**Press-to-press robot with crossbar tooling**

**Who needs it**
- Car-body press shops that make door inner panels in pairs.
- One floor-standing robot takes two panels from one press and sets them level in the next.

**What it must do**
- Carry 50 kg on each side, tooling and panel together.
- Reach at least 2.8 m from its own centre to the middle of the tooling, with panels at a die height of 1.3 m. Lift them 0.5 m there.
- Move panels at least 3.0 m crosswise, at up to 5 m/s.
- Turn half a turn each way, at up to 85°/s.
- Tilt each panel 30° both ways.
- Handle 12 pairs a minute, round the clock.
- Set panels down within 1 mm of the same place.

**What it must fit**
- Footprint on the floor: within 1.4 m square.
- Press opening: 2.8 m wide, for both panels with tooling.
- Total mass: no more than 3.5 t, for the shop's crane.
- Customer tooling: 38 mm tubes and 19 mm cup stems.
- Supply: 400 V drives in a separate cabinet, and 6 bar air.

**Surroundings**
- Oily sheet, dust and shocks from the presses.
- Fenced cell. ISO 10218 applies.

**Upkeep**
- Panel tooling changes without hand tools.
- Flexible parts that wear in the crosswise travel are renewed with the robot standing in the line.

**Business**
- 150 a year.
- Premium product: uptime counts for more than price.
- The maker machines castings and assembles heavy machinery. It cuts no gears and does not work fibre composites. Dedicated die-casting tools don't pay at this volume.

---

## What the press line asks of the arm

Twelve pairs a minute leave 5 s a cycle. At 5 m/s and an assumed 10 m/s², a 3.0 m transfer takes 3.0/5 + 0.5 = 1.1 s. Both ways take 2.2 s, which leaves 2.8 s for lifting and gripping.

The worst load is the crosswise axis fully out. I estimate 275 kg for it, centred 0.80 m off the wrist's turning axis, plus 100 kg at 1.7 m. The tilting moment is 275 × 9.81 × 0.80 + 100 × 9.81 × 1.7 = 3.83 kN m.

## Where the 3 metres come from

| Choice | Taken | Rejected | Why it loses |
|---|---|---|---|
| Crosswise travel | Beam slides through a head, carriage slides under the beam | Carriage on a fixed beam | Needs 3.0 m plus 0.4 m of carriage: 3.4 m of beam always in the way, against 2.4 m |
| Arm | Parallelogram, both arm drives at the shoulder | Drives in series | At full reach boom, load and wrist ask 478 × 9.81 × 2.59 = 12.1 kN m of the shoulder drive; the balancer's 4.5 leaves 7.6, against 7.0 rated |
| Level wrist | Two rods and a link | Powered pitch axis | Must hold 5.2 kN m at the arm's tip; the wrist drive is rated 1.6 |
| Wrist bearing | Separate crossed roller bearing | The reducer's own bearings | About 3.9 kN m allowed, so nothing is left for acceleration |

The links are 1280 and 1350 mm. Opened to 160° they span 2590 mm; with offsets of 300 and 290 the reach is 3180 mm. A 1165 mm pedestal with 23 mm pads puts the shoulder at 1988 mm. With the wrist at shoulder height the cups are at 1269 mm, so die height falls at the arm's longest reach.

## Two strokes from one motor

A rack and pinion drives the beam. A belt round both beam ends, clamped to head and carriage, moves the carriage twice as far: 850 mm of beam gives 1700 mm each way.

The 2400 mm beam runs on size 30 rails, with blocks 440 mm apart. The moment loads a block with 3.83/(2 × 0.44) = 4.4 kN, about 5 kN with its share of weight, against a rating of 47.3. At the end of overrun and absorber stroke a block ends 1220 mm from the beam's middle; the rail ends at 1223. Hydraulic absorbers at both beam ends meet solid bars on head and carriage.

## Torque, axis by axis

| Axis | Needs | Rated / peak |
|---|---|---|
| Waist | Inertia only | 4.9 / 12.2 kN m |
| Shoulder | 6.3 kN m at full reach, about 6.8 with the lower arm 60° forward (estimates) | 7.0 / 17.5 kN m |
| Crank | 3.6 kN m (estimate) | 7.0 / 17.5 kN m |
| Wrist turn | Inertia only | 1.6 / 3.9 kN m |
| Boom | 2 × 141 kg × 10 m/s² = 2.8 kN, plus the beam | 3.3 / 10 kN |
| Tilt | 50 × 9.81 × 0.23 × sin 30° = 56 N m | 137 / 333 N m |

The shoulder depends on a spring balancer. At full reach its two springs give 47 N/mm × 308 mm = 14.5 kN on a 312 mm lever, or 4.5 kN m. An iron counterweight on the crank relieves the other drive.

With the boom turned outward, boom, load and wrist, 478 kg in all, tip the waist reducer's bearings with 478 × 9.81 × 3.18 = 14.9 kN m plus the boom's 3.8, or 19 kN m. The reducer's maker must confirm that, with the arm's own weight added.

## Holding the boom level

With the boom turned outward, the rods hold about 5.2 kN m. With the upper arm 20° above level, the upper rod's lever shrinks to 147 mm and it pulls 35 kN. At full reach the lower rod pulls 21.7 kN. It acts 177 mm outside the elbow shaft's 70 mm shoulder: 21.7 × 0.177 = 3.84 kN m, or 114 MPa. At the lower arm's ends of travel this rises to about 140 MPa, hence 42CrMo4 and ground fillets. At full reach, each stroke of the outward boom swings the stress from 114 MPa to about −56, or 85 either side of its mean. The notch at the 2 mm fillet isn't included, so fatigue must be worked out before release, and the shaft thickened if it falls short.

The wrist's crossed roller bearing sees 2 × 3.83/0.184 + 0.44 × 3.7 = 43 kN, against 200 static.

## What the main pieces are made from

At 150 a year, sand patterns suit the large hollow pieces. They ask for draft, cores and 3 mm of stock on machined faces.

| Pieces | Material | Process |
|---|---|---|
| Base, frame, arms, crank, link, parallel rod, wrist housing, gear covers | Ductile iron | Sand cast, milled |
| Counterweight | Cast iron | Sand cast, milled |
| Pedestal | S235 | Cut, rolled, welded; pads milled afterwards |
| Fork and rod pins, elbow and wrist shafts | 42CrMo4 | Turned, hardened and tempered, ground |
| Levelling rods | S235 tube, cast steel eyes | Sawn; cast; welded |
| Balancer tube, ends | S235 | Turned, bored |
| Turning disc, boom adapter, sleeves | C45 | Turned |
| Head, carriage plate | Aluminium A356 | Sand cast, milled |
| Beam, crossbars, tool tubes, cup stems | Aluminium 6063-T6 | Extruded, sawn, milled and drilled where needed |
| Carriage sides, tilt housings, tool clamps | Aluminium 6061-T6 | Cut, milled or turned |
| Cable trumpet, funnel, wear ring | PA12 | Sintered powder |
| Gaskets | NBR | Cut from sheet |

Motors, reducers, rails, rack, belt, bearings, absorbers, tool couplings, ejectors and cups are bought. Four 46 mm cups at 0.7 bar hold 4 × 1662 mm² × 0.07 N/mm² = 465 N on each panel. At 10 m/s² a door panel of 4.3 kg needs 4.3 × (9.81 + 10/friction): 257 N at a friction of 0.2, but 472 N at 0.1, as on oily sheet. So the grip isn't shown: the treaded cups' friction must be measured, and cups added if it is too low. A much heavier panel needs more cups.

## Lines that turn with seven axes

Twelve lines rise through the hollow waist. A clamp in the base keeps twist off the plugs, and 1400 mm of free length takes the half turn each way. Six lines go on through the arms to a coupling. A spring retractor on the upper arm feeds the boom's three lines as the wrist turns. They pass a flared ring and a trumpet, wind on a wear ring and go down a funnel on the head. A cable chain takes the lines to the carriage.

## Runaway and power loss

All seven motors have brakes, with seven release buttons on the base. Polyurethane blocks end the arm's travel. At the waist a hanging pin meets a lug. It swings 19° each way, so the full half turn remains. In a runaway its neck bends and can take up an estimated 11 kJ, against 9.1 kJ in the robot at full speed and reach. A motor still driving at 12.2 kN m uses up that margin in 9° of turn, so the neck must be recalculated with the drive on, and strengthened if it falls short.

## Building and servicing it

Base, waist reducer and frame are joined first and bolted to the pedestal. Lower arm and crank go between the cheeks, and their reducers enter from outside. Upper arm, parallel rod, wrist housing, levelling linkage, wrist drive, counterweight and balancer follow. The boom is built on a bench and screwed to its adapter from above; the wrist turns each screw to the open front.

In service the head's belt clamp hangs on two M10 screws and slides out between the guide blocks, so the belt changes with the boom in place. The lines from the arm to the head have a plug at each end; those in the chain start at terminals on the head. Air-released couplings free the crossbar tools.

## Check against the brief

| Target | Verdict |
|---|---|
| 50 kg a side | To be tested: at rest the shoulder needs an estimated 6.8 of 7.0 kN m, so the arm must be weighed and the balancer's springs stiffened if it needs more; the waist bearings are unconfirmed, the cups' grip isn't shown, and heavy panels need more than four cups |
| Reach 2.8 m at 1.3 m height, lift 0.5 m | Met: 3.18 m with the cups at 1.27 m; the lift at 2.8 m needs 2.27 of the arm's 2.59 m span |
| Crosswise 3.0 m | Met: 3.4 m |
| 5 m/s crosswise | To be tested |
| Half turn each way | Met: ±180° |
| 85°/s | To be tested |
| Tilt 30° | Met: ±30° |
| 12 pairs a minute, continuous | To be tested; the life of elbow shaft, bearings, springs, belt and lines must first be calculated for 6.3 million cycles a year |
| Set down within 1 mm | To be tested; rack backlash and bearing preload are adjustable, but all axes' play and bending must first be summed at the cups |
| Footprint 1.4 m | Met: 1.22 m across |
| Opening 2.8 m | Met: 2.51 m over the tube plugs |
| 3.5 t | 3.05 t estimated; to be weighed |
| 38 and 19 mm tooling | Met |
| 400 V and 6 bar supply | Met |
| Oil, dust, shocks | Joints sealed; to be tested |
| ISO 10218 | To be assessed |
| Tool change, belt renewal | Met |
| Line renewal | Met from arm to head; in the chain to be tested |
| Cost | Not costed |

Trade-offs I accept, except the first, which stays open:
- Full speed and rated torque together exceed motor power. The shoulder would need 7.0 kN m × 1.48 rad/s = 10.4 kW from 6.3 kW, so the duty cycle must be calculated before release and then measured; if it overloads the motors, larger ones are needed.
- At full reach with the boom outward, 9.1 kJ means about 8300 kg m². The waist then needs about 1 s to reach full speed.
- The wrist bearing is made to order, and its maker must confirm the ratings.
- An aluminium beam weighs more than a fibre one would.
- The open elbow draws 670 of its 700 mm of free harness.
- The stop pin is scrap after a runaway.
- Several milled edges need deburring by hand.

design.py (build123d, millimetres) builds the pieces and their assembly, and ends with product, the parts list, where each made piece names the folder of its shop programs. Its other words: bodies: what moves as one, the first standing still; joins: how the copies of a body hold; joints: a tree, each at 0 in the pose drawn; stops: copies that meet at the end of a range; loops: pins that close a linkage; couples: gears, screws, belts and cables; followers: pushed along until they touch; springs: their two ends; cables: drawn only; order: each copy with the way it comes from, and how far; show: about six seconds of the product at work; stands: false if it is held, hung or bolted down; mounted: what a wall, door or bench holds; pushed: stays until it is moved on; yearly: how many are made in a year; spec: the ratings, loads, sizes and flows of such a product; drives: what moves each axis; tools: tool points with their payload; unit: two parts of one bought reducer or screw; tolerances: datums, sizes and fits that matter, by piece. Part 1 of 7:

FILE: design.py
"""Press-tending robot: a four-axis parallelogram arm on a pedestal, with a telescopic boom and two tilting crossbars."""
import math
from collections import namedtuple
from functools import cache

from build123d import *


# ---------------------------------------------------------------- kinds of feature
# Holes of one kind. Each place lies on the finished face, with z pointing out of the metal.
# tap: a thread's pitch; head, sink: a counterbore; over: stock above the face; lead: the chamfer at the mouth.
Bore = namedtuple("Bore", "at d depth tap through head sink over lead", defaults=(0, False, 0, 0, 0, 0))
# A turned piece along z from start: its (diameter, end) steps outside and inside, and the (z, radius) of fillets at the roots of its shoulders, or at their rims if negative.
Turned = namedtuple("Turned", "start outside inside fillets", defaults=((), ()))
Servo = namedtuple("Servo", "side length cover cover_side pcd screw pilot shaft shaft_length kg centre")  # centre: the screw in the shaft's end
# corner: the largest fillet that the cone clears. The cage needs its room: small is the largest ring on the cone's small face, clear the least bore behind the cup.
Taper = namedtuple("Taper", "bore outside width cone cup corner small clear")
Crossed = namedtuple("Crossed", "bore outside width pitch roller spigot")  # a crossed roller bearing; the spigot on its outer ring counts in the width
# A profile rail (width, height, waist; its holes: pitch, count, diameter, counterbore, sink) and its blocks (width, length, steel body; threads: x, y, size, depth).
# height: over rail and block; gap: under the block; seat: the rail's foot from the beam's middle; y: the blocks from the middle of what they carry.
Guide = namedtuple("Guide", "rail length holes block threads height gap seat y")
Case = namedtuple("Case", "size at screws")  # a junction box on the head
PITCH = {3: 0.5, 4: 0.7, 5: 0.8, 6: 1, 8: 1.25, 10: 1.5, 12: 1.75, 16: 2, 20: 2.5, 24: 3}
CAP_HEAD = {3: 5.5, 4: 7, 5: 8.5, 6: 10, 8: 13, 10: 16, 12: 18, 16: 24, 20: 30}  # ISO 4762
CAP_KEY = {3: 2.5, 4: 3, 5: 4, 6: 5, 8: 6, 10: 8, 12: 10, 16: 14, 20: 17}
HEXAGON = {24: (36, 15)}  # ISO 4017: across flats, height
UP, DOWN, NEAR, FAR, RIGHT, LEFT = Rot(0, 0, 0), Rot(180, 0, 0), Rot(90, 0, 0), Rot(-90, 0, 0), Rot(0, 90, 0), Rot(0, -90, 0)
BOTH, HALF_TURN, FLIP = (UP, DOWN), Rot(0, 0, 180), Rot(0, 180, 0)
STOCK = 3  # on cast faces that are machined
DRAFT = 1.5
LEAD = 1  # lead-in chamfers
EDGE_BREAK = 0.4  # on cut edges that a hand meets
TIGHT = 0.03  # an N7 seat is so much smaller than its bearing
SHIM = 1  # shim rings, picked in steps of 0.1 to set the preload of taper roller bearings
CENTRE_DEPTH = 4
RUN_OUT = 6  # counterbores for the ends of threads of 3 pitch
PLUG_GRIP = 8  # of a round plug on its socket
CLAMP_HOLE = 8.5  # holds a casting on the machine's table


def ring(count, pcd, z=0, start=0, on=UP):
    """Places evenly spaced on a circle."""
    return [on * Rot(0, 0, start + 360 * k / count) * Pos(pcd / 2, 0, z) for k in range(count)]


def spots(points, z, way=UP):
    return [Pos(x, y, z) * way for x, y in points]


def four(x, y):
    return [(x, y), (-x, y), (-x, -y), (x, -y)]


def polar(radius, angle):
    return radius * math.cos(math.radians(angle)), radius * math.sin(math.radians(angle))


def tapped(at, d, depth, through=False):
    return Bore(at, d, depth, PITCH[d], through)


def passing(at, d, depth, head=0, sink=0):
    return Bore(at, d, depth, through=True, head=head, sink=sink)


def plugged(at, depth):
    """Ports for oil plugs M10 x 1."""
    return Bore(at, 10, depth, 1, True)


def pin_locks(pins, angles):
    """Threads for the set screws that reach into the grooves of rod pins"""
    return tapped([pin * Pos(0, 0, -LUG_T / 2) * Rot(0, 0, angle) * RIGHT * Pos(0, 0, PIN_LOCK_R) for pin, angle in zip(pins, angles)], 8, PIN_LOCK_R - EYE_BORE / 2 + 1, True)


def damper_threads(seats):
    return tapped([on * hole * Pos(0, 0, -DAMPER_H) for on in seats for hole in DAMPER_HOLES.at], 8, 16)


def seat(at, d, depth, through=False, lead=LEAD):
    return Bore(at, d, depth, through=through, lead=lead)


def faced(at, d, over=STOCK):
    return Bore(at, d, 0, over=over)


# ---------------------------------------------------------------- axes and links
SHOULDER_OUT, SHOULDER_UP = 300, 800
LOWER_ARM, UPPER_ARM, CRANK_ARM = 1280, 1350, 500
WRIST_OUT, WRIST_DOWN = 290, 247
LINK_FRONT, LINK_REAR = (-380, 295), (420, 170)  # pins of the levelling rods, from the pivots
BALANCER_PIN = (-40, 310)  # from the shoulder
UPPER_ROD_Y, LOWER_ROD_Y, BALANCER_Y = 215, 390, 285  # planes of the rods (far side) and the balancer (near side)
AXIS_2, AXIS_3 = 19, 34
RANGE_2, RANGE_3, PAST_RANGE = (-42, 85), (-20, 120), 0.3  # the dampers are met just past the controller's limits
ARMS_OPEN = 160  # the largest angle between the two arms
BOOM_OUT, OVERRUN = 850, 15  # the beam stands this far out of the head's middle, the carriage twice as far

# ---------------------------------------------------------------- bought drives
WAIST_MOTOR = Servo(195, 290, 95, 195, 215, 12, 130, 32, 62, 29, (8, 25))
ARM_MOTOR = Servo(180, 260, 90, 180, 200, 12, 130, 32, 58, 25, (8, 25))
WRIST_MOTOR = Servo(135, 195, 70, 135, 150, 8, 110, 22, 40, 10, (6, 20))
BOOM_MOTOR = Servo(150, 305, 140, 120, 165, 10, 110, 24, 45, 17, (4, 20))
TILT_MOTOR = Servo(76, 185, 70, 76, 88, 5, 60, 14, 26, 3.2, (5, 20))
IN_OIL = (WAIST_MOTOR, ARM_MOTOR, WRIST_MOTOR)  # their flanges carry an O-ring
GEAR_WEB = 10  # of an input gear, between the shaft's end and the head of its centre screw
WAIST_RATIO, ARM_RATIO, WRIST_RATIO, BOOM_RATIO, TILT_RATIO = 185, 200, 130, 10, 100
ELBOW_BEARING = Taper(80, 140, 28.25, 26, 22, 2.5, 90, 125)  # 30216
LINK_BEARING = Taper(70, 125, 26.25, 24, 21, 2, 81, 112)  # 30214
WRIST_BEARING, CAGE_ROOM = Taper(50, 80, 20, 20, 15.5, 1, 56, 72), 4  # 32010 X
EYE_BORE, EYE_OUTSIDE, EYE_BEARING_W = 50, 90, 23  # spherical roller bearing 22210
CRANK_BEARING = (100, 150, 24)  # ball bearing 6020
DISC_BEARING = Crossed(150, 240, 40, 184, 16, 200)
NUT_THREAD = 16  # length of the threads for lock nuts
KM = {10: (50, 1.5, 70, 11), 14: (70, 2, 92, 12), 15: (75, 2, 98, 13)}  # lock nuts: thread, pitch, outside, height

# ---------------------------------------------------------------- pedestal
PEDESTAL_D, PEDESTAL_H, PEDESTAL_WALL, PLATE_T = 900, 1165, 12, 25
FLOOR_D, FLOOR_BORE, TOP_BORE = 1220, 800, 300
SHELL_H = PEDESTAL_H - 2 * PLATE_T
HAND_HOLE, HAND_HOLE_Z = 125, 820
FLOOR_HOLES = passing(ring(16, 1090, PLATE_T, 5), 26, PLATE_T)
FOOT_R, BOLT_ANGLES, SLEEVE_ANGLE = 390, (37.5, 62.5), 50
FOOT_BOLTS = [p for a in BOLT_ANGLES for p in four(*polar(FOOT_R, a))]
FOOT_SLEEVES = four(*polar(FOOT_R, SLEEVE_ANGLE))
TOP_HOLES = passing(spots(FOOT_BOLTS, PLATE_T), 30, PLATE_T)  # room for the bolts' ends
PAD_RADII, PAD_ANGLES, PAD_TURNS, PAD_H = (340, 435), (30, 70), (0, 180, 80, 260), 23  # the pads are milled to one plane after welding
PAD_THREADS = tapped(spots([polar(FOOT_R, a) for a in BOLT_ANGLES], PAD_H), 24, PAD_H, True)
PAD_SLEEVE = Bore(spots(FOOT_SLEEVES[:1], PAD_H), 30, PAD_H, through=True)
GUIDE_SLEEVE = Turned(0, [(30.05, PAD_H), (29.7, 60)], [(17, 60)])

# ---------------------------------------------------------------- base; z from its feet
BASE_R, BASE_FRONT, BASE_HALF, BASE_RIM, BASE_WALL, BASE_FOOT, BASE_CEILING = 440, 415, 395, 90, 20, 5, 60
BOX_FRONT_R, BOX_REAR, BOX_HOOD, BOX_TOP = 425, 640, 725, 190
BASE_SEAT_Z, BASE_SEAT_D, BASE_SEAT_UNDER, BASE_BOLT_Z = 160, 432, 122, 78
STOP_LUG_HALF, STOP_LUG_RADII, LEDGE_HALF = 33, (335, 455), 140  # the lug that the stop pin meets is as high as the box, and stands on a ledge
WAIST_SPIGOT, WAIST_OUTPUT_RING = 200, (24, 340)
BASE_SEAT = faced([Pos(0, 0, BASE_SEAT_Z)], BASE_SEAT_D + 10)
BASE_PILOT = seat([Pos(0, 0, BASE_SEAT_Z)], WAIST_SPIGOT, BASE_SEAT_Z - BASE_SEAT_UNDER + 2, True)
BASE_FEET = faced(spots(FOOT_BOLTS + FOOT_SLEEVES, 0, DOWN), 64)
BASE_BOLT_SEATS = faced(spots(FOOT_BOLTS, BASE_BOLT_Z), 48)
BASE_BOLTS = passing(spots(FOOT_BOLTS, BASE_BOLT_Z), 26, BASE_BOLT_Z)
BASE_SLEEVES = passing(spots(FOOT_SLEEVES, BASE_BOLT_Z + 2), 30, BASE_BOLT_Z + 2)
BASE_SCREWS = passing(ring(*WAIST_OUTPUT_RING, -BASE_SEAT_UNDER - 2, 7.5, DOWN), 17.5, BASE_SEAT_Z - BASE_SEAT_UNDER - 2)
BASE_SCREW_SEATS = faced(BASE_SCREWS.at, 28)
DECK_BOSS_D, DECK_BOSS_Z = 26, 118
MARK_BOSS_AT, MARK_BOSS = Pos(-345, 0, 85), (54, 96, 32)  # the boss of the synchronising mark
DECK_PLUGS = plugged(spots([polar(285, a) for a in (15, 80, 195, 260)], DECK_BOSS_Z), 42)
BASE_CLAMPS = passing(DECK_PLUGS.at, CLAMP_HOLE, DECK_PLUGS.depth)  # tapped and plugged after milling
POCKET_HOLES = Bore(spots(four(*polar(FOOT_R, 44)), BASE_BOLT_Z + 2), 10, 10)
PANEL_W, PANEL_H, PANEL_T, GASKET_T, PANEL_WINDOW = 620, 146, 6, 2, (560, 110)  # connector plate
PANEL_AT = Pos(BOX_REAR, 0, 90) * RIGHT * Rot(0, 0, 90)
PANEL_SCREW_XY = [(x, y) for x in (-295, -100, 100, 295) for y in (-63, 63)]
BASE_PANEL_THREADS = tapped([PANEL_AT * Pos(x, y) for x, y in PANEL_SCREW_XY], 6, BASE_WALL, True)
POWER_SOCKETS, SOCKET_CUT, SOCKET_SCREWS, SOCKET_LEVERS = [(-215, 37), (-215, -37)], (112, 35), (65, 16), 57  # size 24 B; 17 stay free between the levers of the two
SIGNAL_SOCKETS, AIR_INLET, BUTTONS = [(-85, 28), (-85, -28)], (-55, 0), [(-40 + 26 * k, 38) for k in range(7)]
SIGNAL_D, AIR_D, BUTTON_D = 24, 16, 16
BRAKE_BOARD, BRAKE_BOARD_AT, SMB, SMB_AT = (160, 60), (48, -14), (130, 56), (200, 22)
BOARD_T, BOARD_INSET, STANDOFF = 1.6, 5, 12
SMB_PLUGS, SMB_PLUG_H = [(15 * k - 45, 20) for k in range(7)] + [(-25, -21), (35, -21)], 11  # seven resolvers, the controller, the battery
BRAKE_CHANNELS, BRAKE_BUTTON_Y, BRAKE_OUTPUT_Y, BRAKE_SUPPLY = [16 * k - 42 for k in range(7)], -20, 22, (-72, 0)  # terminals on the brake board
BATTERY_AT, BATTERY_LUG = (200, -32), 42
PLATE_EARTH, BASE_EARTH, EARTH_LUG_T = (-118, 0), Pos(560, -290, 130) * RIGHT, 1.7  # earth screws
BASE_EARTH_THREAD = tapped([BASE_EARTH], 5, 12)
BOTTOM_T, BOTTOM_FOOT_HOLE, FOOT_D = 2.5, 60, 54.4  # the cover under the base, and the feet where its gasket grips them
BOTTOM_Z, RIM_X, RIM_Y = BASE_FOOT - GASKET_T - BOTTOM_T, BOX_REAR - BASE_WALL / 2, BASE_HALF - BASE_WALL / 2
BOTTOM_SCREW_XY = [(x, way * y) for x, y in ((RIM_X, 120), (RIM_X, 365), (480, RIM_Y), (320, RIM_Y), (105, RIM_Y), (-105, RIM_Y), polar(BASE_R - BASE_WALL / 2, 153), (-410, 65)) for way in (1, -1)]
BASE_BOTTOM_THREADS = tapped(spots(BOTTOM_SCREW_XY, BASE_FOOT, DOWN), 6, 13)
# A clamp keeps pull and twist off the plugs. From it the harness lies in a loose loop on the bottom cover, and rises to a grommet on the frame:
# 1400 of free length for the waist's 180 degrees each way, or 130 degrees a metre. The loop: x, y, heading.
HARNESS_Z, HARNESS_CLAMP, HARNESS_CLAMP_XY = 36, (140, 54, 30), (380, -100)
BASE_LOOP = [(-150, -220, 180), (-260, -110, 90), (-150, 0, 0)]
HARNESS_CLAMP_AT = Pos(*HARNESS_CLAMP_XY, HARNESS_Z) * HALF_TURN * NEAR * RIGHT
HARNESS_CLAMP_SCREWS = passing([Pos(x, BASE_CEILING - HARNESS_Z - HARNESS_CLAMP[1]) * NEAR for x in (-60, 60)], 6.6, HARNESS_CLAMP[1], 11, 7)
BASE_HARNESS_THREADS = tapped([HARNESS_CLAMP_AT * place * Pos(0, 0, -HARNESS_CLAMP[1]) for place in HARNESS_CLAMP_SCREWS.at], 6, 16)

# ---------------------------------------------------------------- axis 1 and frame; z from the base's feet
WAIST_CASE_D, WAIST_H, WAIST_CASE_RING, WAIST_GRIP, WAIST_HOLLOW = 590, 245, (24, 568), 50, 130
FRAME_UNDER, FRAME_TOP, FRAME_R, FRAME_FRONT, FRAME_REAR, FRAME_CHAMBER = 400, 455, 315, 430, 230, 425
WAIST_MOTOR_XY, WAIST_MOTOR_Z = (120, -205), 470
CHEEK_IN, CHEEK_OUT, CHEEK_R, CHEEK_SWELL = 215, 318, 236, 34
HUB_IN, HUB_OUT, HUB_R = 110, 165, 175  # hubs of lower arm and crank, which the reducers turn
ARM_CASE_D, ARM_FLANGE_D, ARM_FLANGE_Z, ARM_FLANGE_T = 340, 390, 100, 25
ARM_CASE_RING, ARM_OUTPUT_RING, COVER_RING = (16, 365), (18, 230), (8, 428)
COVER_D, COVER_T, COVER_PILOT, COVER_DISH, COVER_MOTOR_Z = 456, 17, 394, 256, -3
EYE_Z = 30  # from a lug's face to the middle of the eye on its pin
LUG_T, PIN_LOCK_R, PIN_GROOVE, STOP_FACE = 42, 53, (46, 8.5), 335
DAMPER_L, DAMPER_W, DAMPER_H, DAMPER_PLATE = 110, 40, 50, 8  # polyurethane blocks at the ends of axes 2 and 3
DAMPER_HOLES = passing(spots([(0, -32), (0, 32)], DAMPER_H), 9, DAMPER_H, 15, DAMPER_H - DAMPER_PLATE)
DAMPER_R, DAMPER_Z, DAMPER_HALF, DAMPER_ANGLE, CRANK_DAMPER_ANGLE = 235, 188, 30, 25, -110  # they stand on lugs of the lower arm and the crank
# The lugs of the cheeks that they meet: angle from upright, the way that the damper comes, the cheek (1: near).
CHEEK_STOPS = [(RANGE_2[1] + PAST_RANGE + DAMPER_ANGLE, 1, 1), (RANGE_2[0] - PAST_RANGE + DAMPER_ANGLE, -1, 1), (RANGE_3[1] + PAST_RANGE + CRANK_DAMPER_ANGLE, 1, -1)]
CHEEK_RIBS, CRANK_HEEL = (122, -12, 22), (665, -66)  # the heel comes down on a damper on the frame's rim
SHOULDER_AT = Pos(-SHOULDER_OUT, 0, SHOULDER_UP)
CHEEKS = [SHOULDER_AT * NEAR, SHOULDER_AT * FAR]  # z outward
FRAME_PINS = [CHEEKS[0] * Pos(*LINK_REAR, EYE_Z - LOWER_ROD_Y) * DOWN, CHEEKS[0] * Pos(*BALANCER_PIN, BALANCER_Y - EYE_Z)]
RIM_DAMPER_AT = CHEEKS[0] * Rot(0, 0, RANGE_3[0] - PAST_RANGE) * Pos(CRANK_HEEL[0], CRANK_HEEL[1] - DAMPER_H) * FAR
FRAME_SEAT = seat([Pos(0, 0, FRAME_UNDER) * DOWN], WAIST_CASE_D, BASE_SEAT_Z + WAIST_H - FRAME_UNDER)
# A lid on a gasket closes the cable guide from above, and holds the grommet that seals and grips the harness
LID_D, LID_T, LID_H, LID_SEAT_Z, LID_RING, GUIDE_BORE, WAIST_SQUEEZE = 200, 10, 20, FRAME_TOP + 2, (6, 182), 116, 2.5
WAIST_LID = Turned(0, [(LID_D, LID_T), (140, LID_H)], [(WAIST_HOLLOW + 6, 3), (GUIDE_BORE, LID_H)])
LID_SCREWS, FRAME_LID_THREADS = passing(ring(*LID_RING, LID_T, 30), 6.6, LID_T), tapped(ring(*LID_RING, LID_SEAT_Z, 30), 6, 16)
FRAME_LID_FACE = faced([Pos(0, 0, LID_SEAT_Z)], LID_D + 8)
FRAME_CENTRE = seat([Pos(0, 0, FRAME_CHAMBER) * DOWN], 160, LID_SEAT_Z - FRAME_CHAMBER, True)
FRAME_CASE_THREADS = tapped(ring(*WAIST_CASE_RING, -BASE_SEAT_Z - WAIST_H, 7.5, DOWN), 12, 24)
WAIST_MOTOR_AT = Pos(*WAIST_MOTOR_XY, WAIST_MOTOR_Z) * Rot(0, 0, -90)
MOTOR_PAD = (204, 52, 16)  # side and corner radius at its foot, height
FRAME_MOTOR_FACE = faced([WAIST_MOTOR_AT], 262)
FRAME_MOTOR_PILOT = seat([WAIST_MOTOR_AT], WAIST_MOTOR.pilot, 8)
FRAME_PINION_WAY = Bore([WAIST_MOTOR_AT], 62, WAIST_MOTOR_Z - FRAME_UNDER, through=True)
FRAME_MOTOR_THREADS = tapped(ring(4, WAIST_MOTOR.pcd, 0, 45, WAIST_MOTOR_AT), 12, 24)
CHEEK_FACES = faced([c * Pos(0, 0, CHEEK_OUT) for c in CHEEKS], COVER_D + 8)
CHEEK_RECESSES = seat(CHEEK_FACES.at, COVER_PILOT, CHEEK_OUT - HUB_OUT - ARM_FLANGE_Z, lead=3.5)
CHEEK_BORES = seat([c * Pos(0, 0, HUB_OUT + ARM_FLANGE_Z) for c in CHEEKS], ARM_CASE_D, HUB_OUT + ARM_FLANGE_Z - CHEEK_IN, True)
CHEEK_CASE_THREADS = tapped([p for c in CHEEK_BORES.at for p in ring(*ARM_CASE_RING, on=c)], 12, 24)
CHEEK_COVER_THREADS = tapped([p for c in CHEEK_FACES.at for p in ring(*COVER_RING, 0, 22.5, c)], 8, 18)
FRAME_PIN_FACES, FRAME_PIN_BORES = faced(FRAME_PINS, 86), seat(FRAME_PINS, EYE_BORE, LUG_T + 2)
FRAME_PIN_LOCKS, FRAME_PLUG = pin_locks(FRAME_PINS, (-90, 90)), plugged([Pos(120, 140, FRAME_TOP)], FRAME_TOP - FRAME_CHAMBER)
STOP_AT, STOP_BLOCK, STOP_SCREW_X = Pos(0, -STOP_FACE, FRAME_UNDER + 28) * NEAR, (320, 80, 80), 135
STOP_PIVOT, STOP_DOWEL_X, STOP_DOWEL_IN = 30, 100, 35  # two dowels like the pivot take the blow from the block into the frame
STOP_DOWEL_D = STOP_PIVOT + 0.02  # ISO 8734, m6; the two dowels lie between blind holes
FRAME_STOP_THREADS = tapped([STOP_AT * Pos(x, 0) for x in (-STOP_SCREW_X, STOP_SCREW_X)], 16, 32)
FRAME_STOP_DOWELS = Bore([STOP_AT * Pos(x, 0) for x in (-STOP_DOWEL_X, STOP_DOWEL_X)], STOP_PIVOT, STOP_DOWEL_IN + 3)
FRAME_DAMPER_THREADS = damper_threads([RIM_DAMPER_AT])
FRAME_LIFT_THREADS = tapped([Pos(-50, 0, 625) * way * Pos(0, 0, CHEEK_OUT) for way in (NEAR, FAR)], 16, 26)  # for the fork-lift pockets
FRAME_CLAMPS = passing(spots([*((-405, 60 * k) for k in range(-3, 4)), (200, 240), (228, -298)], FRAME_TOP), CLAMP_HOLE, FRAME_TOP - FRAME_UNDER)
CHEEK_CLAMPS = passing([Pos(x, 0, z) * way * Pos(0, 0, CHEEK_OUT) for x, z in ((-100, 600), (-385, 500)) for way in (NEAR, FAR)], CLAMP_HOLE, 26)
HORN_CLAMPS = passing([CHEEKS[0] * Pos(x, y, -304) * DOWN for x, y in ((290, 140), (320, 140), (290, 165))], CLAMP_HOLE, 24)
CHEEK_CABLE_XZ = (-250, 520)
CABLE_GUIDE = Turned(-16, [(140, -8), (WAIST_HOLLOW, FRAME_TOP - BASE_SEAT_Z + 4)], [(GUIDE_BORE, FRAME_TOP - BASE_SEAT_Z + 4)])
STOP_SCREWS = passing(spots([(-STOP_SCREW_X, 0), (STOP_SCREW_X, 0)], STOP_BLOCK[2]), 17.5, STOP_BLOCK[2], 26, 18)
# The dowels are pressed into the frame, and the block slips over them
STOP_DOWEL_SLIP, STOP_DOWEL_POSITION = 0.1, 0.04
STOP_DOWELS = seat(spots([(-STOP_DOWEL_X, 0), (STOP_DOWEL_X, 0)], 0, DOWN), STOP_PIVOT + STOP_DOWEL_SLIP, STOP_BLOCK[2] - STOP_DOWEL_IN + 3)
STOP_PIN_T, STOP_PIN_Z, STOP_PIN_DROP, STOP_TONGUE, STOP_SHOULDER, STOP_NECK, STOP_SWING = 35, 22.5, 305, 72, 128, 66, 19
STOP_PIVOT_HOLE = Bore([Pos(0, 0, STOP_BLOCK[2])], STOP_PIVOT, STOP_BLOCK[2], through=True)
STOP_PIVOT_LOCK = tapped([Pos(0, STOP_BLOCK[1] / 2, 69) * FAR], 6, (STOP_BLOCK[1] - STOP_PIVOT) / 2 + 0.5, True)
STOP_PIN_HOLE = passing([Pos(0, 0, STOP_PIN_T)], STOP_PIVOT + 0.2, STOP_PIN_T)
STOP_PIN_PLAY = 2  # its plate is rolled up to 1.4 over size
STOP_SLOT_AT, STOP_SLOT = Pos(0, -STOP_BLOCK[1] / 2, STOP_PIN_Z + STOP_PIN_T / 2) * NEAR, (120, STOP_PIN_T + STOP_PIN_PLAY, STOP_BLOCK[1] - 3, 11)  # for the pin's tongue: length, width, depth, radius
COVER_FACE = faced([DOWN], COVER_D + 6)
COVER_MOTOR_FACE = faced([Pos(0, 0, COVER_MOTOR_Z)], COVER_DISH)
COVER_MOTOR_PILOT = seat(COVER_MOTOR_FACE.at, ARM_MOTOR.pilot, 18, True, 0.5)
COVER_MOTOR_THREADS = tapped(ring(4, ARM_MOTOR.pcd, COVER_MOTOR_Z, 45), 12, 18)
COVER_SCREWS = passing(ring(*COVER_RING, COVER_T, 22.5), 9, COVER_T, 15, 9)
COVER_PLUGS = plugged([Pos(*polar(172, a), COVER_T) for a in (92, 152, 272)], COVER_T)  # fill, level, drain

# ---------------------------------------------------------------- arms; x and y lie in the arm's plane, z points to the near side
# Sections: place along the link, from and to across it, from and to in z, corner radius.
LOWER_ROWS = [(40, -190, 15, -158, 158, 36), (300, -198, 15, -158, 158, 44), (450, -192, 12, -155, 155, 46), (700, -172, 12, -149, 149, 46),
              (950, -135, 22, -146, 146, 42), (1130, -108, 55, -147, 147, 36), (LOWER_ARM, -94, 94, -148, 148, 26)]
LOWER_WALL, EAR_R, EAR_IN, EAR_OUT, EAR_BOSS, EAR_FACE, EAR_CUP = 14, 100, 92, 149, 172, 185, 106
SIDE_BOSS_AT, SIDE_BOSS_D, SIDE_BOSS_H = Pos(-107, 422, 150), 34, 14  # on the lower arm's near side
EARS = [Pos(0, LOWER_ARM) * way for way in BOTH]
HUB_AT = Pos(0, 0, HUB_OUT)
CRANK_BEARING_Z = 122
HUB_FACE = faced([HUB_AT], 2 * HUB_R + 4)
HUB_THREADS = tapped(ring(*ARM_OUTPUT_RING, HUB_OUT, 10), 16, 35)
HUB_SEAT, HUB_LIP = seat([HUB_AT], CRANK_BEARING[1], HUB_OUT - CRANK_BEARING_Z), 136
EAR_FACES = faced([e * Pos(0, 0, EAR_FACE) for e in EARS], EAR_BOSS + 4)
EAR_SEATS = seat(EAR_FACES.at, ELBOW_BEARING.outside - TIGHT, EAR_FACE - EAR_CUP)
EAR_SEAL_SEATS = Bore([e * Pos(0, 0, EAR_CUP) for e in EARS], ELBOW_BEARING.clear, EAR_CUP - EAR_IN, through=True)
FORK_IN, FORK_OUT, FORK_R, FORK_PIN_D, FORK_BOSS = 50, 95, 62, 62, 114
DAMPER_AT = Rot(0, 0, DAMPER_ANGLE) * Pos(0, DAMPER_R, DAMPER_Z)
LOWER_DAMPER_SEATS = [DAMPER_AT * way * Pos(0, 0, DAMPER_HALF) for way in (LEFT, RIGHT)]
CRANK_DAMPER_AT = Rot(0, 0, CRANK_DAMPER_ANGLE) * Pos(0, DAMPER_R, -DAMPER_Z)
CRANK_DAMPER_SEAT = CRANK_DAMPER_AT * LEFT * Pos(0, 0, DAMPER_HALF)
# When the arms open, both cheeks of the upper arm's fork come down on dampers on the lower arm's back, three degrees before iron would meet
FORK_OPEN = EARS[0] * Rot(0, 0, 90 - ARMS_OPEN - PAST_RANGE) * Pos(CRANK_ARM, 0) * Rot(0, 0, -9)  # x along the fork's underside
OPEN_DAMPER_SEATS = [FORK_OPEN * Pos(-10, -FORK_R - DAMPER_H, way * (FORK_IN + DAMPER_W / 2)) * Rot(0, 0, 90) * RIGHT for way in (1, -1)]
LOWER_DAMPERS, CRANK_DAMPERS = damper_threads(LOWER_DAMPER_SEATS + OPEN_DAMPER_SEATS), damper_threads([CRANK_DAMPER_SEAT])
# Split grommets grip the harness in the arms: place in the link's plane and heading. Their holes: across, aside, cable
GROMMET_D, GROMMET_T, GROMMET_BOSS, SMALL_GROMMET_D = 70, 16, 96, 40
ROOT_GROMMET, TOP_GROMMET, TIP_GROMMET, ROOT_GROMMET_Z = (-135, 138, 90), (-42, 1090, 110), (-1215, -33, 270), 12
WRIST_LINES, BOOM_LINES, USER_LINE = [(0, 18, 11), (11, -15, 7)], [(0, 0, 20), (-18, 0, 12), (18, 0, 12)], (-11, -15, 7)
ARM_LINES, TIP_LINES = [*WRIST_LINES, *BOOM_LINES, USER_LINE], [(-6, 0, 11), (8, 0, 7)]
FRAME_LINES = [(-24, -21, 15), (-38, -14, 7), (-38, 8, 15), (-26, 17, 7), (38, 8, 15), (26, 17, 7)]  # power and resolver of axes 1, 2 and 3
FOLD_DAMPERS = tapped([Pos(50, 400, z) * RIGHT for z in (-73, 73)], 8, 22)  # cushion the crank when the arm folds
HUB_CLAMP_R = (120, 158)
LOWER_CLAMPS = passing(spots([polar(r, a) for r in HUB_CLAMP_R for a in (240, 300)], HUB_OUT), CLAMP_HOLE, HUB_OUT - HUB_IN)
EAR_CLAMPS = passing([Pos(-30, 1160) * way * Pos(0, 0, EAR_OUT) for way in BOTH], CLAMP_HOLE, EAR_OUT - EAR_IN)
FORK_AT = Pos(CRANK_ARM, 0)
FORK_FACES = faced([FORK_AT * way * Pos(0, 0, FORK_OUT) for way in BOTH], FORK_BOSS + 4)
FORK_HEAD, FORK_NUT = seat(FORK_FACES.at[:1], 101, 12), seat(FORK_FACES.at[1:], 84, 14)
FORK_BORES = seat([FORK_FACES.at[0] * Pos(0, 0, -FORK_HEAD.depth), FORK_FACES.at[1] * Pos(0, 0, -FORK_NUT.depth)], FORK_PIN_D, FORK_OUT - FORK_IN, True)
# The pin is pressed into one cheek and screwed to it
FORK_PIN = Turned(1 - FORK_OUT, [(EYE_BORE, EYE_BEARING_W / 2), (FORK_PIN_D - 0.03, FORK_IN - 2), (FORK_PIN_D + 0.03, FORK_OUT - FORK_HEAD.depth), (FORK_HEAD.d - 1, FORK_OUT)])
FORK_SLEEVE = Turned(FORK_NUT.depth - FORK_OUT, [(FORK_PIN_D - 0.02, -EYE_BEARING_W / 2)], [(EYE_BORE + 0.03, -EYE_BEARING_W / 2)])
FORK_PIN_SCREWS = passing(ring(4, 82, FORK_OUT, 45), 6.6, FORK_HEAD.depth, 11, 6.5)
FORK_THREADS = tapped([FORK_AT * place * Pos(0, 0, -FORK_HEAD.depth) for place in FORK_PIN_SCREWS.at], 6, 13)
CRANK_END, BARREL_D, BARREL_END, CRANK_SPIGOT_END = 690, 186, 100, 148
CRANK_PROFILE = [(0, -90), (200, -152, 120), (400, -60, 250), (615, -56), (620, -66), (CRANK_END + STOCK, -66), (CRANK_END + STOCK, 86), (500, 64, 200), (270, 25), (0, -25)]
CRANK_HUB_FACE = faced([DOWN * HUB_AT], 2 * HUB_R + 4)
CRANK_HUB_THREADS = tapped([DOWN * p for p in HUB_THREADS.at], 16, 35)
CRANK_PILOT = seat([DOWN * HUB_AT], CRANK_BEARING[1], 20)
WEIGHT_BOLT_Z, WEIGHT_BOLT_Y, WEIGHT_WALL = 73, (-30, 40), 45
WEIGHT_BOLT_YZ = [(y, z) for y in WEIGHT_BOLT_Y for z in (-WEIGHT_BOLT_Z, WEIGHT_BOLT_Z)]
WEIGHT_DOWEL_YZ = [(5, -WEIGHT_BOLT_Z), (5, WEIGHT_BOLT_Z)]
CRANK_END_THREADS = tapped([Pos(CRANK_END, y, z) * RIGHT for y, z in WEIGHT_BOLT_YZ], 20, 42)
CRANK_DOWELS = Bore([Pos(CRANK_END, y, z) * RIGHT for y, z in WEIGHT_DOWEL_YZ], 8, 24)
CRANK_CLAMPS = passing(spots([polar(r, a) for r in HUB_CLAMP_R for a in (140, 220)], -HUB_OUT, DOWN), CLAMP_HOLE, HUB_OUT - HUB_IN + 4)
CRANK_ARM_CLAMPS = passing([Pos(330, -25) * way * Pos(0, 0, FORK_OUT) for way in BOTH], CLAMP_HOLE, FORK_OUT - FORK_IN)
# Counterweight sections: z, front, top at the front, top at the rear, bottom.
WEIGHT_ROWS = [(104, 693, 86, 170, -262), (132, 700, 12, 135, -262), (250, 705, -18, 105, -260), (355, 710, -58, 135, -258)]
WEIGHT_REAR, WEIGHT_AXIS, WEIGHT_GROOVE, WEIGHT_SLOT = 1060, 480, 48, 34
WEIGHT_FACE = (-64, 84, 102)  # seat: y from, y to, half width
WEIGHT_BOLTS = passing([Pos(CRANK_END, y, z) * LEFT for y, z in WEIGHT_BOLT_YZ], 22, WEIGHT_WALL)
WEIGHT_DOWELS = passing([Pos(CRANK_END, y, z) * LEFT for y, z in WEIGHT_DOWEL_YZ], 8.2, WEIGHT_WALL)
ROD_DEPTH, ROD_HALF, ROD_WEB, ROD_FLANGE = 96, 44, 14, 16  # parallel rod
ROD_ENDS = [(0, 0), (0, LOWER_ARM)]
PARALLEL_FACES = faced(spots(ROD_ENDS, -ROD_HALF, DOWN), 2 * FORK_R + 2)
PARALLEL_SEATS = seat(PARALLEL_FACES.at, EYE_OUTSIDE - TIGHT, ROD_HALF + EYE_BEARING_W / 2)
PARALLEL_LIPS = Bore(spots(ROD_ENDS, EYE_BEARING_W / 2, DOWN), 80, 12)
EYE_LIP = 72
PARALLEL_CLAMPS = passing(spots([(0, 160), (0, LOWER_ARM - 160)], ROD_WEB / 2), CLAMP_HOLE, ROD_WEB)
UPPER_ROWS = [(-1345, -48, 46, -55, 55, 40), (-1200, -38, 80, -60, 60, 46), (-750, 25, 185, -70, 70, 48), (-550, 50, 222, -75, 75, 44), (-280, 62, 266, -82, 82, 36),
              (-110, 15, 292, -86, 86, 32), (10, -15, 300, -88, 88, 30), (130, -20, 294, -88, 88, 30), (330, -28, 138, -88, 88, 28), (420, -46, 84, -88, 88, 24), (CRANK_ARM, -58, 58, -88, 88, 20)]
UPPER_WALL, ELBOW_BOSS, ELBOW_HALF, TIP_D, TIP_HALF = 12, 140, 89, 116, 115
ELBOW_FACES = faced([way * Pos(0, 0, ELBOW_HALF) for way in BOTH], 104)
ELBOW_SEATS = seat(ELBOW_FACES.at, ELBOW_BEARING.bore, ELBOW_HALF, True)
TIP_FACES = faced([Pos(-UPPER_ARM, 0) * way * Pos(0, 0, TIP_HALF) for way in BOTH], TIP_D + 4)
TIP_SEATS = seat(TIP_FACES.at, WRIST_BEARING.small, 66)
UPPER_CLAMPS = passing([Pos(x, y) * way * Pos(0, 0, z) for x, y, z in ((-1190, 22, 66), (250, 30, 90)) for way in BOTH], CLAMP_HOLE, 24)
TRAY_Z, TRAY_T, TRAY_SLOPE, TRAY_BEND_AT, TRAY_FLANGE = 97, 4, 7.5, (-540, 262), (490, 95)  # the dark plate
TRAY_SCREW_XY, TRAY_SPARE_XY = [(-690, 85), (-340, 135), (-340, 225), (255, 125)], (-700, 145)
TRAY_OUTLINE = [(-730, 34, 40), (-100, 112, 60), (100, 108, 60), (310, 72, 30), (345, 112, 30), (140, 300, 60)]
TRAY_NOSE = [(-545, 205, 12), (-738, 172, 40)]
TRAY_SLOTS = [((-525, 145), 230, 56), ((-55, 192), 150, 50)]
UPPER_TRAY_THREADS = tapped(spots(TRAY_SCREW_XY, TRAY_Z), 8, 16)
BRACKET_X, BRACKET_Y, BRACKET_H, BRACKET_OUT, BRACKET_FOOT, BRACKET_T = 142, 190, 160, 135, 44, 4
BRACKET_SOCKETS, BRACKET_SCREW_XY = [(28, 32), (20, 70), (12, 108)], [(26, -55), (26, 55)]
TRAY_CABLE_XY, TRAY_CABLE_D = (205, 178), 30
# Over the elbow 700 of harness lie free, from the lower arm's grommet to a coupling in the upper arm. Open to 160 degrees, the arms draw 670 of it round the elbow's boss;
# as they fold, it slides back through a long window and lies in a loop inside the upper arm. The coupling stands behind a window in the far side.
ELBOW_WINDOW, SIDE_WINDOW_XY, ELBOW_LOOP = (-290, -30, 76), [(-470, 148), (-30, 195)], [(-135, 30, 65), (-98, 140, 90), (-198, 236, 180)]
HARNESS_COUPLING, HARNESS_FOOT_T = (72, 43, 94), 6  # each half; size 16 B
HARNESS_COUPLING_AT = Pos(*SIDE_WINDOW_XY[0]) * Rot(0, 0, 180 + TRAY_SLOPE)
HARNESS_FOOT_SCREWS = passing(spots([(-48, 27), (-18, -27)], HARNESS_COUPLING[2] / 2, DOWN), 5.5, HARNESS_FOOT_T)
UPPER_HARNESS_THREADS = tapped([HARNESS_COUPLING_AT * place * Pos(0, 0, -HARNESS_FOOT_T) for place in HARNESS_FOOT_SCREWS.at], 5, 13)
# Beside the upper arm a spring retractor holds the slack that axis 6 winds round the wrist
RETRACTOR_AT, RETRACTOR, RETRACTOR_WALL = Pos(-660, 70, -88) * Rot(0, 0, 12) * DOWN, (780, 176, 48), 3
RETRACTOR_LEG, RETRACTOR_INLET, RETRACTOR_SADDLE, RETRACTOR_SCREW_XY = 64, -255, 300, [(-160, -25), (20, -25), (372, -62)]
RETRACTOR_THREADS = tapped([RETRACTOR_AT * place for place in spots(RETRACTOR_SCREW_XY, 0)], 8, 16)
BUNDLE = [(-8, 0, 20), (10, -7, 12), (10, 7, 12)]  # the boom's lines from there on: across, aside, cable
TIP_BOSS_XY = [(-1195, -6), (-1195, 50)]
EYE_FROM, EYE_TO, EYE_SPACER_H = EYE_Z - EYE_BEARING_W / 2, EYE_Z + EYE_BEARING_W / 2, 14.5
EYE_COLLAR, EYE_END = 60, 69
LINK_HUB_IN, LINK_CONE, LINK_SHOULDER, LINK_IN, LINK_OUT, LINK_WEB, LINK_HUB_D, LINK_LAND = 195, 213, 16, 245, 295, 14, 172, 90
LINK_CUPS = (LINK_CONE + LINK_BEARING.width, LINK_CONE + LINK_BEARING.width + LINK_SHOULDER)  # back to back, against the tilt from the two rods' planes
# One shaft goes through the elbow from the far side. Its nut clamps sleeve, cones, shims, spacers and upper arm against its collar
ELBOW_CONE, ELBOW_COLLAR, ELBOW_NUT_Z, ELBOW_SLEEVE_END = EAR_CUP + ELBOW_BEARING.width, 100, 226, 240
# At full reach the lower rod's 21.7 kN bends it with 114 MPa at the link's shoulder and 110 MPa at the collar; a stroke of the boom swings that by 85 MPa each way.
ELBOW_SHAFT = Turned(1 - LINK_OUT, [(LINK_BEARING.bore, -LINK_CONE), (LINK_LAND, -EAR_FACE - 3), (ELBOW_COLLAR, -ELBOW_CONE), (ELBOW_BEARING.bore - 0.02, ELBOW_NUT_Z - 7), (KM[15][0], ELBOW_SLEEVE_END),
                                    (EYE_COLLAR, BALANCER_Y - EYE_Z + EYE_FROM), (EYE_BORE, BALANCER_Y - EYE_Z + EYE_END)],
                     fillets=[(-LINK_CONE, LINK_BEARING.corner), (-EAR_FACE - 3, 3), (-ELBOW_CONE, ELBOW_BEARING.corner), (ELBOW_SLEEVE_END, 3)])
ELBOW_SLEEVE = Turned(ELBOW_CONE, [(ELBOW_COLLAR, EAR_FACE + 3), (130, ELBOW_SLEEVE_END)], [(ELBOW_BEARING.bore + 0.05, ELBOW_NUT_Z), (114, ELBOW_SLEEVE_END)])
ELBOW_SHIM_Z = ELBOW_CONE - ELBOW_BEARING.cone - SHIM
ELBOW_SPACER = Turned(ELBOW_HALF, [(ELBOW_BEARING.small, ELBOW_SHIM_Z)], [(ELBOW_BEARING.bore + 0.05, ELBOW_SHIM_Z)])
SHAFT_FLATS = (80, -202, -EAR_FACE - 3)  # across flats, from, to
ROD_PIN = Turned(-LUG_T, [(EYE_BORE + 0.05, 0), (EYE_COLLAR, EYE_FROM), (EYE_BORE, EYE_END)])
EYE_SPACER = Turned(0, [(EYE_COLLAR, EYE_SPACER_H - 3), (96, EYE_SPACER_H)], [(EYE_BORE + 0.1, EYE_SPACER_H)])
LINK_AT = DOWN * Pos(0, 0, LINK_OUT)
LINK_PINS = [Pos(*LINK_FRONT, -LINK_IN), Pos(*LINK_REAR, EYE_Z - LOWER_ROD_Y) * DOWN]
LINK_CIRCLES = [(0, 0, 62), (*LINK_REAR, 52), (105, 200, 98), (-20, 580, -298), (*LINK_FRONT, 50), (-560, -440, -640)]
LINK_POCKETS = [[(-322, 298), (-305, 252), (-168, 168), (-250, 286)], [(-228, 282), (-122, 120), (-70, 84), (-70, 260)],
                [(-54, 259), (-54, 92), (45, 92), (88, 58), (252, 240), (112, 282)], [(272, 234), (98, 40), (100, 2), (352, 132), (360, 210)]]
LINK_FACE, LINK_OUTER_SEAT = faced([LINK_AT], LINK_HUB_D + 2), seat([LINK_AT], LINK_BEARING.outside - TIGHT, LINK_OUT - LINK_CUPS[1])
LINK_INNER_SEAT = seat([Pos(0, 0, -LINK_HUB_IN)], LINK_OUTER_SEAT.d, LINK_CUPS[0] - LINK_HUB_IN)
LINK_BORE, LINK_PIN_LOCKS = Bore([Pos(0, 0, -LINK_CUPS[0])], LINK_BEARING.clear, LINK_SHOULDER, through=True), pin_locks(LINK_PINS, (90, -90))
LINK_CAP_RING, WRIST_CAP_RING, CAP_T = (4, 148), (4, 98), 10
LINK_CAP_THREADS = tapped(ring(*LINK_CAP_RING, 0, 45, LINK_AT), 6, 14)
LINK_PIN_FACES, LINK_PIN_BORES = faced(LINK_PINS, 86), seat(LINK_PINS, EYE_BORE, LUG_T + 2)
LINK_CLAMPS = passing(spots([(-280, 265), (-130, 220), (0, 150), (300, 170)], -LINK_OUT, DOWN), CLAMP_HOLE, LINK_WEB)
LINK_CAP = Turned(-10, [(LINK_BEARING.outside - 0.1, 0), (LINK_HUB_D - 6, CAP_T)], [(108, 1), (0, CAP_T)])
LINK_CAP_SCREWS = passing(ring(*LINK_CAP_RING, CAP_T, 45), 6.6, CAP_T, 11, 6)
EYE_R, EYE_HALF, EYE_NECK, EYE_NECK_D, TUBE_D, TUBE_WALL, TUBE_START = 56, 22, 150, 58, 48, 4, 105  # levelling rods
EYE_FACE = faced([Pos(0, 0, EYE_HALF)], 2 * EYE_R + 2)
EYE_SEAT = seat(EYE_FACE.at, EYE_OUTSIDE - TIGHT, EYE_HALF + EYE_BEARING_W / 2)
EYE_LIP_BORE = Bore([Pos(0, 0, -EYE_BEARING_W / 2)], EYE_LIP, EYE_HALF - EYE_BEARING_W / 2, through=True)

EYE_SOCKET = Bore([Pos(0, EYE_NECK) * FAR], TUBE_D + 0.2, EYE_NECK - TUBE_START + 1)  # the welding jig sets the rod's length

# ---------------------------------------------------------------- balancer
# The tube is bored from end to end out of 203 x 10, so that the seat and the thread have a true bore.
BALANCER_D, BALANCER_BORE, BALANCER_THREAD, BALANCER_FOOT, BALANCER_TOP, BALANCER_ROD_D = 203, 187, 190, 85, 878, 40
ELBOW_XY = polar(LOWER_ARM, 90 + AXIS_2)
BALANCER_L = math.dist(ELBOW_XY, BALANCER_PIN)
BALANCER_LEAN = math.degrees(math.atan2(BALANCER_PIN[0] - ELBOW_XY[0], ELBOW_XY[1] - BALANCER_PIN[1]))
BALANCER_BOTTOM = Turned(BALANCER_FOOT, [(150, 92), (BALANCER_D, 107), (BALANCER_THREAD, 135)], [(25, 135)], [(92, -10)])
BALANCER_TUBE = Turned(107, [(BALANCER_D, BALANCER_TOP - 8)], [(BALANCER_THREAD + 1, 107 + RUN_OUT), (BALANCER_THREAD, 141), (BALANCER_BORE, BALANCER_TOP - 8)])
SPRING_FROM, SPRING_TO, SPRING_PILOT = 190, BALANCER_TOP - 30, 96
GUIDE_WALL, GUIDE_Z = 4, (SPRING_TO - 330, SPRING_TO - 12)  # a tube on the cap keeps the inner spring from buckling
BALANCER_CAP = Turned(SPRING_TO - 24, [(SPRING_PILOT - 2 * GUIDE_WALL - 0.4, GUIDE_Z[1]), (SPRING_PILOT, SPRING_TO), (BALANCER_BORE - 0.2, BALANCER_TOP - 8), (BALANCER_D, BALANCER_TOP)], [(44, BALANCER_TOP)])
SPRING_SEAT = Turned(165, [(BALANCER_BORE - 0.3, SPRING_FROM), (SPRING_PILOT, 202)], [(24, 202 - RUN_OUT), (25, 202)])
SEAT_VENTS = passing(ring(4, 70, -SPRING_SEAT.start, on=DOWN), 10, SPRING_SEAT.outside[-1][1] - SPRING_SEAT.start)
UNLOADING_THREADS = tapped(ring(2, 110, -BALANCER_FOOT, 90, DOWN), 12, BALANCER_BOTTOM.outside[-1][1] - BALANCER_FOOT, True)  # screws in them take the springs' force while the balancer is changed
BALANCER_ROD_END = round(BALANCER_L, 1) - BALANCER_FOOT
BALANCER_ROD = Turned(167, [(24, 202), (BALANCER_ROD_D - 0.05, BALANCER_ROD_END), (24, BALANCER_ROD_END + 25)])
OUTER_SPRING, INNER_SPRING = (180, 20, 13, 720), (130, 15, 18.5, 720)  # outside, wire, active coils, free length; wound to opposite hands
BALANCER_EYE_THREAD = tapped([Pos(0, BALANCER_FOOT) * FAR], 24, 29)._replace(head=25, sink=RUN_OUT)

# ---------------------------------------------------------------- wrist; from its pivot
WRIST_ARM_ROWS = [(-355, -163, -120, 66, 100, 12), (-290, -166, -90, 90, 126, 12), (-170, -148, -28, 112, 158, 12), (-60, -62, 30, 122, 166, 12), (0, -48, 46, 122, 168, 12)]
HORN_ROWS = [(-150, -335, -190, -122, -92, 12), (-40, -358, -105, -146, -110, 12), (20, -368, -120, -152, -118, 12), (90, -384, -205, -160, -124, 12), (LINK_FRONT[1], -430, -330, -182, -143, 12)]
WRIST_HUB_IN, WRIST_CUP, WRIST_HUB_OUT, WRIST_RING_D = 120, 133, 195, 250
DISC_D, DISC_T, WRIST_FLANGE_Z, WRIST_GRIP, WRIST_CASE_RING, WRIST_CASE_D, WRIST_MOTOR_Z = 244, 22, 55, 18, (18, 224), 190, 113
# The disc runs on a crossed roller bearing, which leads the boom's weight and tilting moment past the reducer's gearing. The case screws clamp its outer ring to the housing,
# and the disc clamps its inner ring against the output's shoulder, over a shim that is ground to fit
WRIST_CASE_UNDER, WRIST_OUTPUT_D, WRIST_SHOULDER_Z = WRIST_FLANGE_Z - WRIST_GRIP, 170, SHIM + DISC_BEARING.width
WRIST_REDUCER_AT = Pos(-WRIST_OUT, DISC_T - WRIST_DOWN) * FAR  # the reducer's output face, z upward
WRIST_HUB_FACES = faced([way * Pos(0, 0, WRIST_HUB_OUT) for way in BOTH], TIP_D + 4)
WRIST_SEATS = seat(WRIST_HUB_FACES.at, WRIST_BEARING.outside, WRIST_HUB_OUT - WRIST_CUP + SHIM)
WRIST_SEAL_SEATS = Bore([way * Pos(0, 0, WRIST_CUP - SHIM) for way in BOTH], WRIST_BEARING.clear, WRIST_CUP - SHIM - WRIST_HUB_IN, through=True)
WRIST_CAP_THREADS = tapped([p for f in WRIST_HUB_FACES.at for p in ring(*WRIST_CAP_RING, 0, 45, f)], 6, 14)
HORN_PIN = [Pos(*LINK_FRONT, EYE_Z - UPPER_ROD_Y) * DOWN]
HORN_FACE, HORN_BORE, HORN_PIN_LOCK = faced(HORN_PIN, 86), seat(HORN_PIN, EYE_BORE, LUG_T + 1), pin_locks(HORN_PIN, (-90,))
WRIST_UNDER = faced([WRIST_REDUCER_AT * Pos(0, 0, WRIST_FLANGE_Z) * DOWN], WRIST_RING_D + 4)
WRIST_CASE_SEAT = seat(WRIST_UNDER.at, WRIST_CASE_D, 35)
WRIST_CASE_THREADS = tapped(ring(*WRIST_CASE_RING, on=WRIST_UNDER.at[0]), 10, 22)
WRIST_MOTOR_FACE = faced([WRIST_REDUCER_AT * Pos(0, 0, WRIST_MOTOR_Z)], 180)
WRIST_MOTOR_PILOT = seat(WRIST_MOTOR_FACE.at, WRIST_MOTOR.pilot, WRIST_MOTOR_Z - WRIST_FLANGE_Z - WRIST_CASE_SEAT.depth, True)
WRIST_MOTOR_THREADS = tapped(ring(4, WRIST_MOTOR.pcd, 0, 45, WRIST_MOTOR_FACE.at[0]), 8, 15)
WRIST_PLUGS = plugged(ring(2, 158, 0, 90, WRIST_MOTOR_FACE.at[0]), WRIST_MOTOR_PILOT.depth)  # fill and vent
WRIST_LEVEL_AT = WRIST_REDUCER_AT * Rot(0, 0, 150) * Pos(124, 0, 97) * RIGHT
WRIST_LEVEL, WRIST_LEVEL_WAY = plugged([WRIST_LEVEL_AT], 12)._replace(through=False), passing([WRIST_LEVEL_AT], 6, 70)
# The boom's lines come from the retractor through a flared ring and a trumpet on the wrist, wind round a wear ring as axis 6 turns, and go down a funnel on the head.
# Each flare has three times the thickest line's diameter as its radius, taken to the line's middle. At 300 degrees they draw 900 from the retractor.
RING_D, RING_OUT, RING_SEAT_Z, FLARE_R, FLARE_WALL = 44, 92, -170, 50, 4
RING_THREADS = tapped([Pos(-105, -20, RING_SEAT_Z) * DOWN * Rot(0, 0, 150)], 12, 22)
TRUMPET_AT, TRUMPET_STEM, TRUMPET_FOOT_T = Pos(-310, -120, RING_SEAT_Z - RING_OUT) * FAR, (40, 26), 14
TRUMPET_SCREWS = passing([Pos(x, TRUMPET_FOOT_T - RING_OUT) * FAR for x in (-36, 36)], 9, TRUMPET_FOOT_T)
TRUMPET_THREADS = tapped([TRUMPET_AT * place * Pos(0, 0, -TRUMPET_FOOT_T) for place in TRUMPET_SCREWS.at], 8, 18)
WRIST_FLANGE_D, WEAR_RING, WEAR_RING_PORT = 240, (247, 53), 12
WRIST_DRAIN_AT, DISC_NIPPLE_AT = (Rot(0, 0, 170) * Pos(d / 2, 0, z) * RIGHT for d, z in ((WRIST_FLANGE_D, 47), (DISC_BEARING.outside, 16)))  # both lie flush, at the open front
HORN_BOSS_XY = [(-335, 85), (-335, 140)]
WRIST_RIB_CLAMPS = passing([Pos(-140, -70, z) * FAR for z in (-70, -42, -14, 14, 42, 70)], CLAMP_HOLE, 72)
WRIST_ARM_CLAMPS = passing([Pos(x, y, -170) * DOWN for x, y in (*HORN_BOSS_XY, (-120, -60))] + [Pos(-120, -60, 170)], CLAMP_HOLE, 66)
WRIST_PAIR_END = WRIST_CUP + 2 * WRIST_BEARING.width
# Each shaft is pressed home to the floor of its seat. The upper rod's worst pull puts 37 kN on the far one: 82 MPa where it leaves the arm, 61 MPa at its shoulder.
WRIST_SHAFT = Turned(TIP_HALF - TIP_SEATS.depth, [(TIP_SEATS.d + 0.05, WRIST_CUP), (WRIST_BEARING.bore, 190)], fillets=[(WRIST_CUP, WRIST_BEARING.corner)])
WRIST_CAP = Turned(WRIST_PAIR_END + SHIM - WRIST_HUB_OUT, [(WRIST_BEARING.outside - 0.05, 0), (TIP_D - 2, CAP_T)], [(WRIST_BEARING.clear, -3), (0, CAP_T)])
WRIST_CAP_SCREWS = passing(ring(*WRIST_CAP_RING, CAP_T, 45), 6.6, CAP_T, 11, 6)
DISC_PILOT, TOOL_PILOT, TOOL_RING = 60, 63, (6, 200)  # the tool flange: bore 63 H7, six M12 on 200, a dowel
DISC = Turned(0, [(DISC_D, DISC_T), (DISC_PILOT - 0.03, DISC_T + 5)], [(TOOL_PILOT, 8), (0, DISC_T + 5)])
DISC_SCREWS = passing(ring(21, 130, on=DOWN) + ring(12, 90, on=DOWN), 11, DISC_T, 17.5, 11)
DISC_O_RING = 107  # its bore; it lies between the two circles of screws
DISC_THREADS = tapped(ring(*TOOL_RING, 0, 30, DOWN), 12, DISC_T, True)
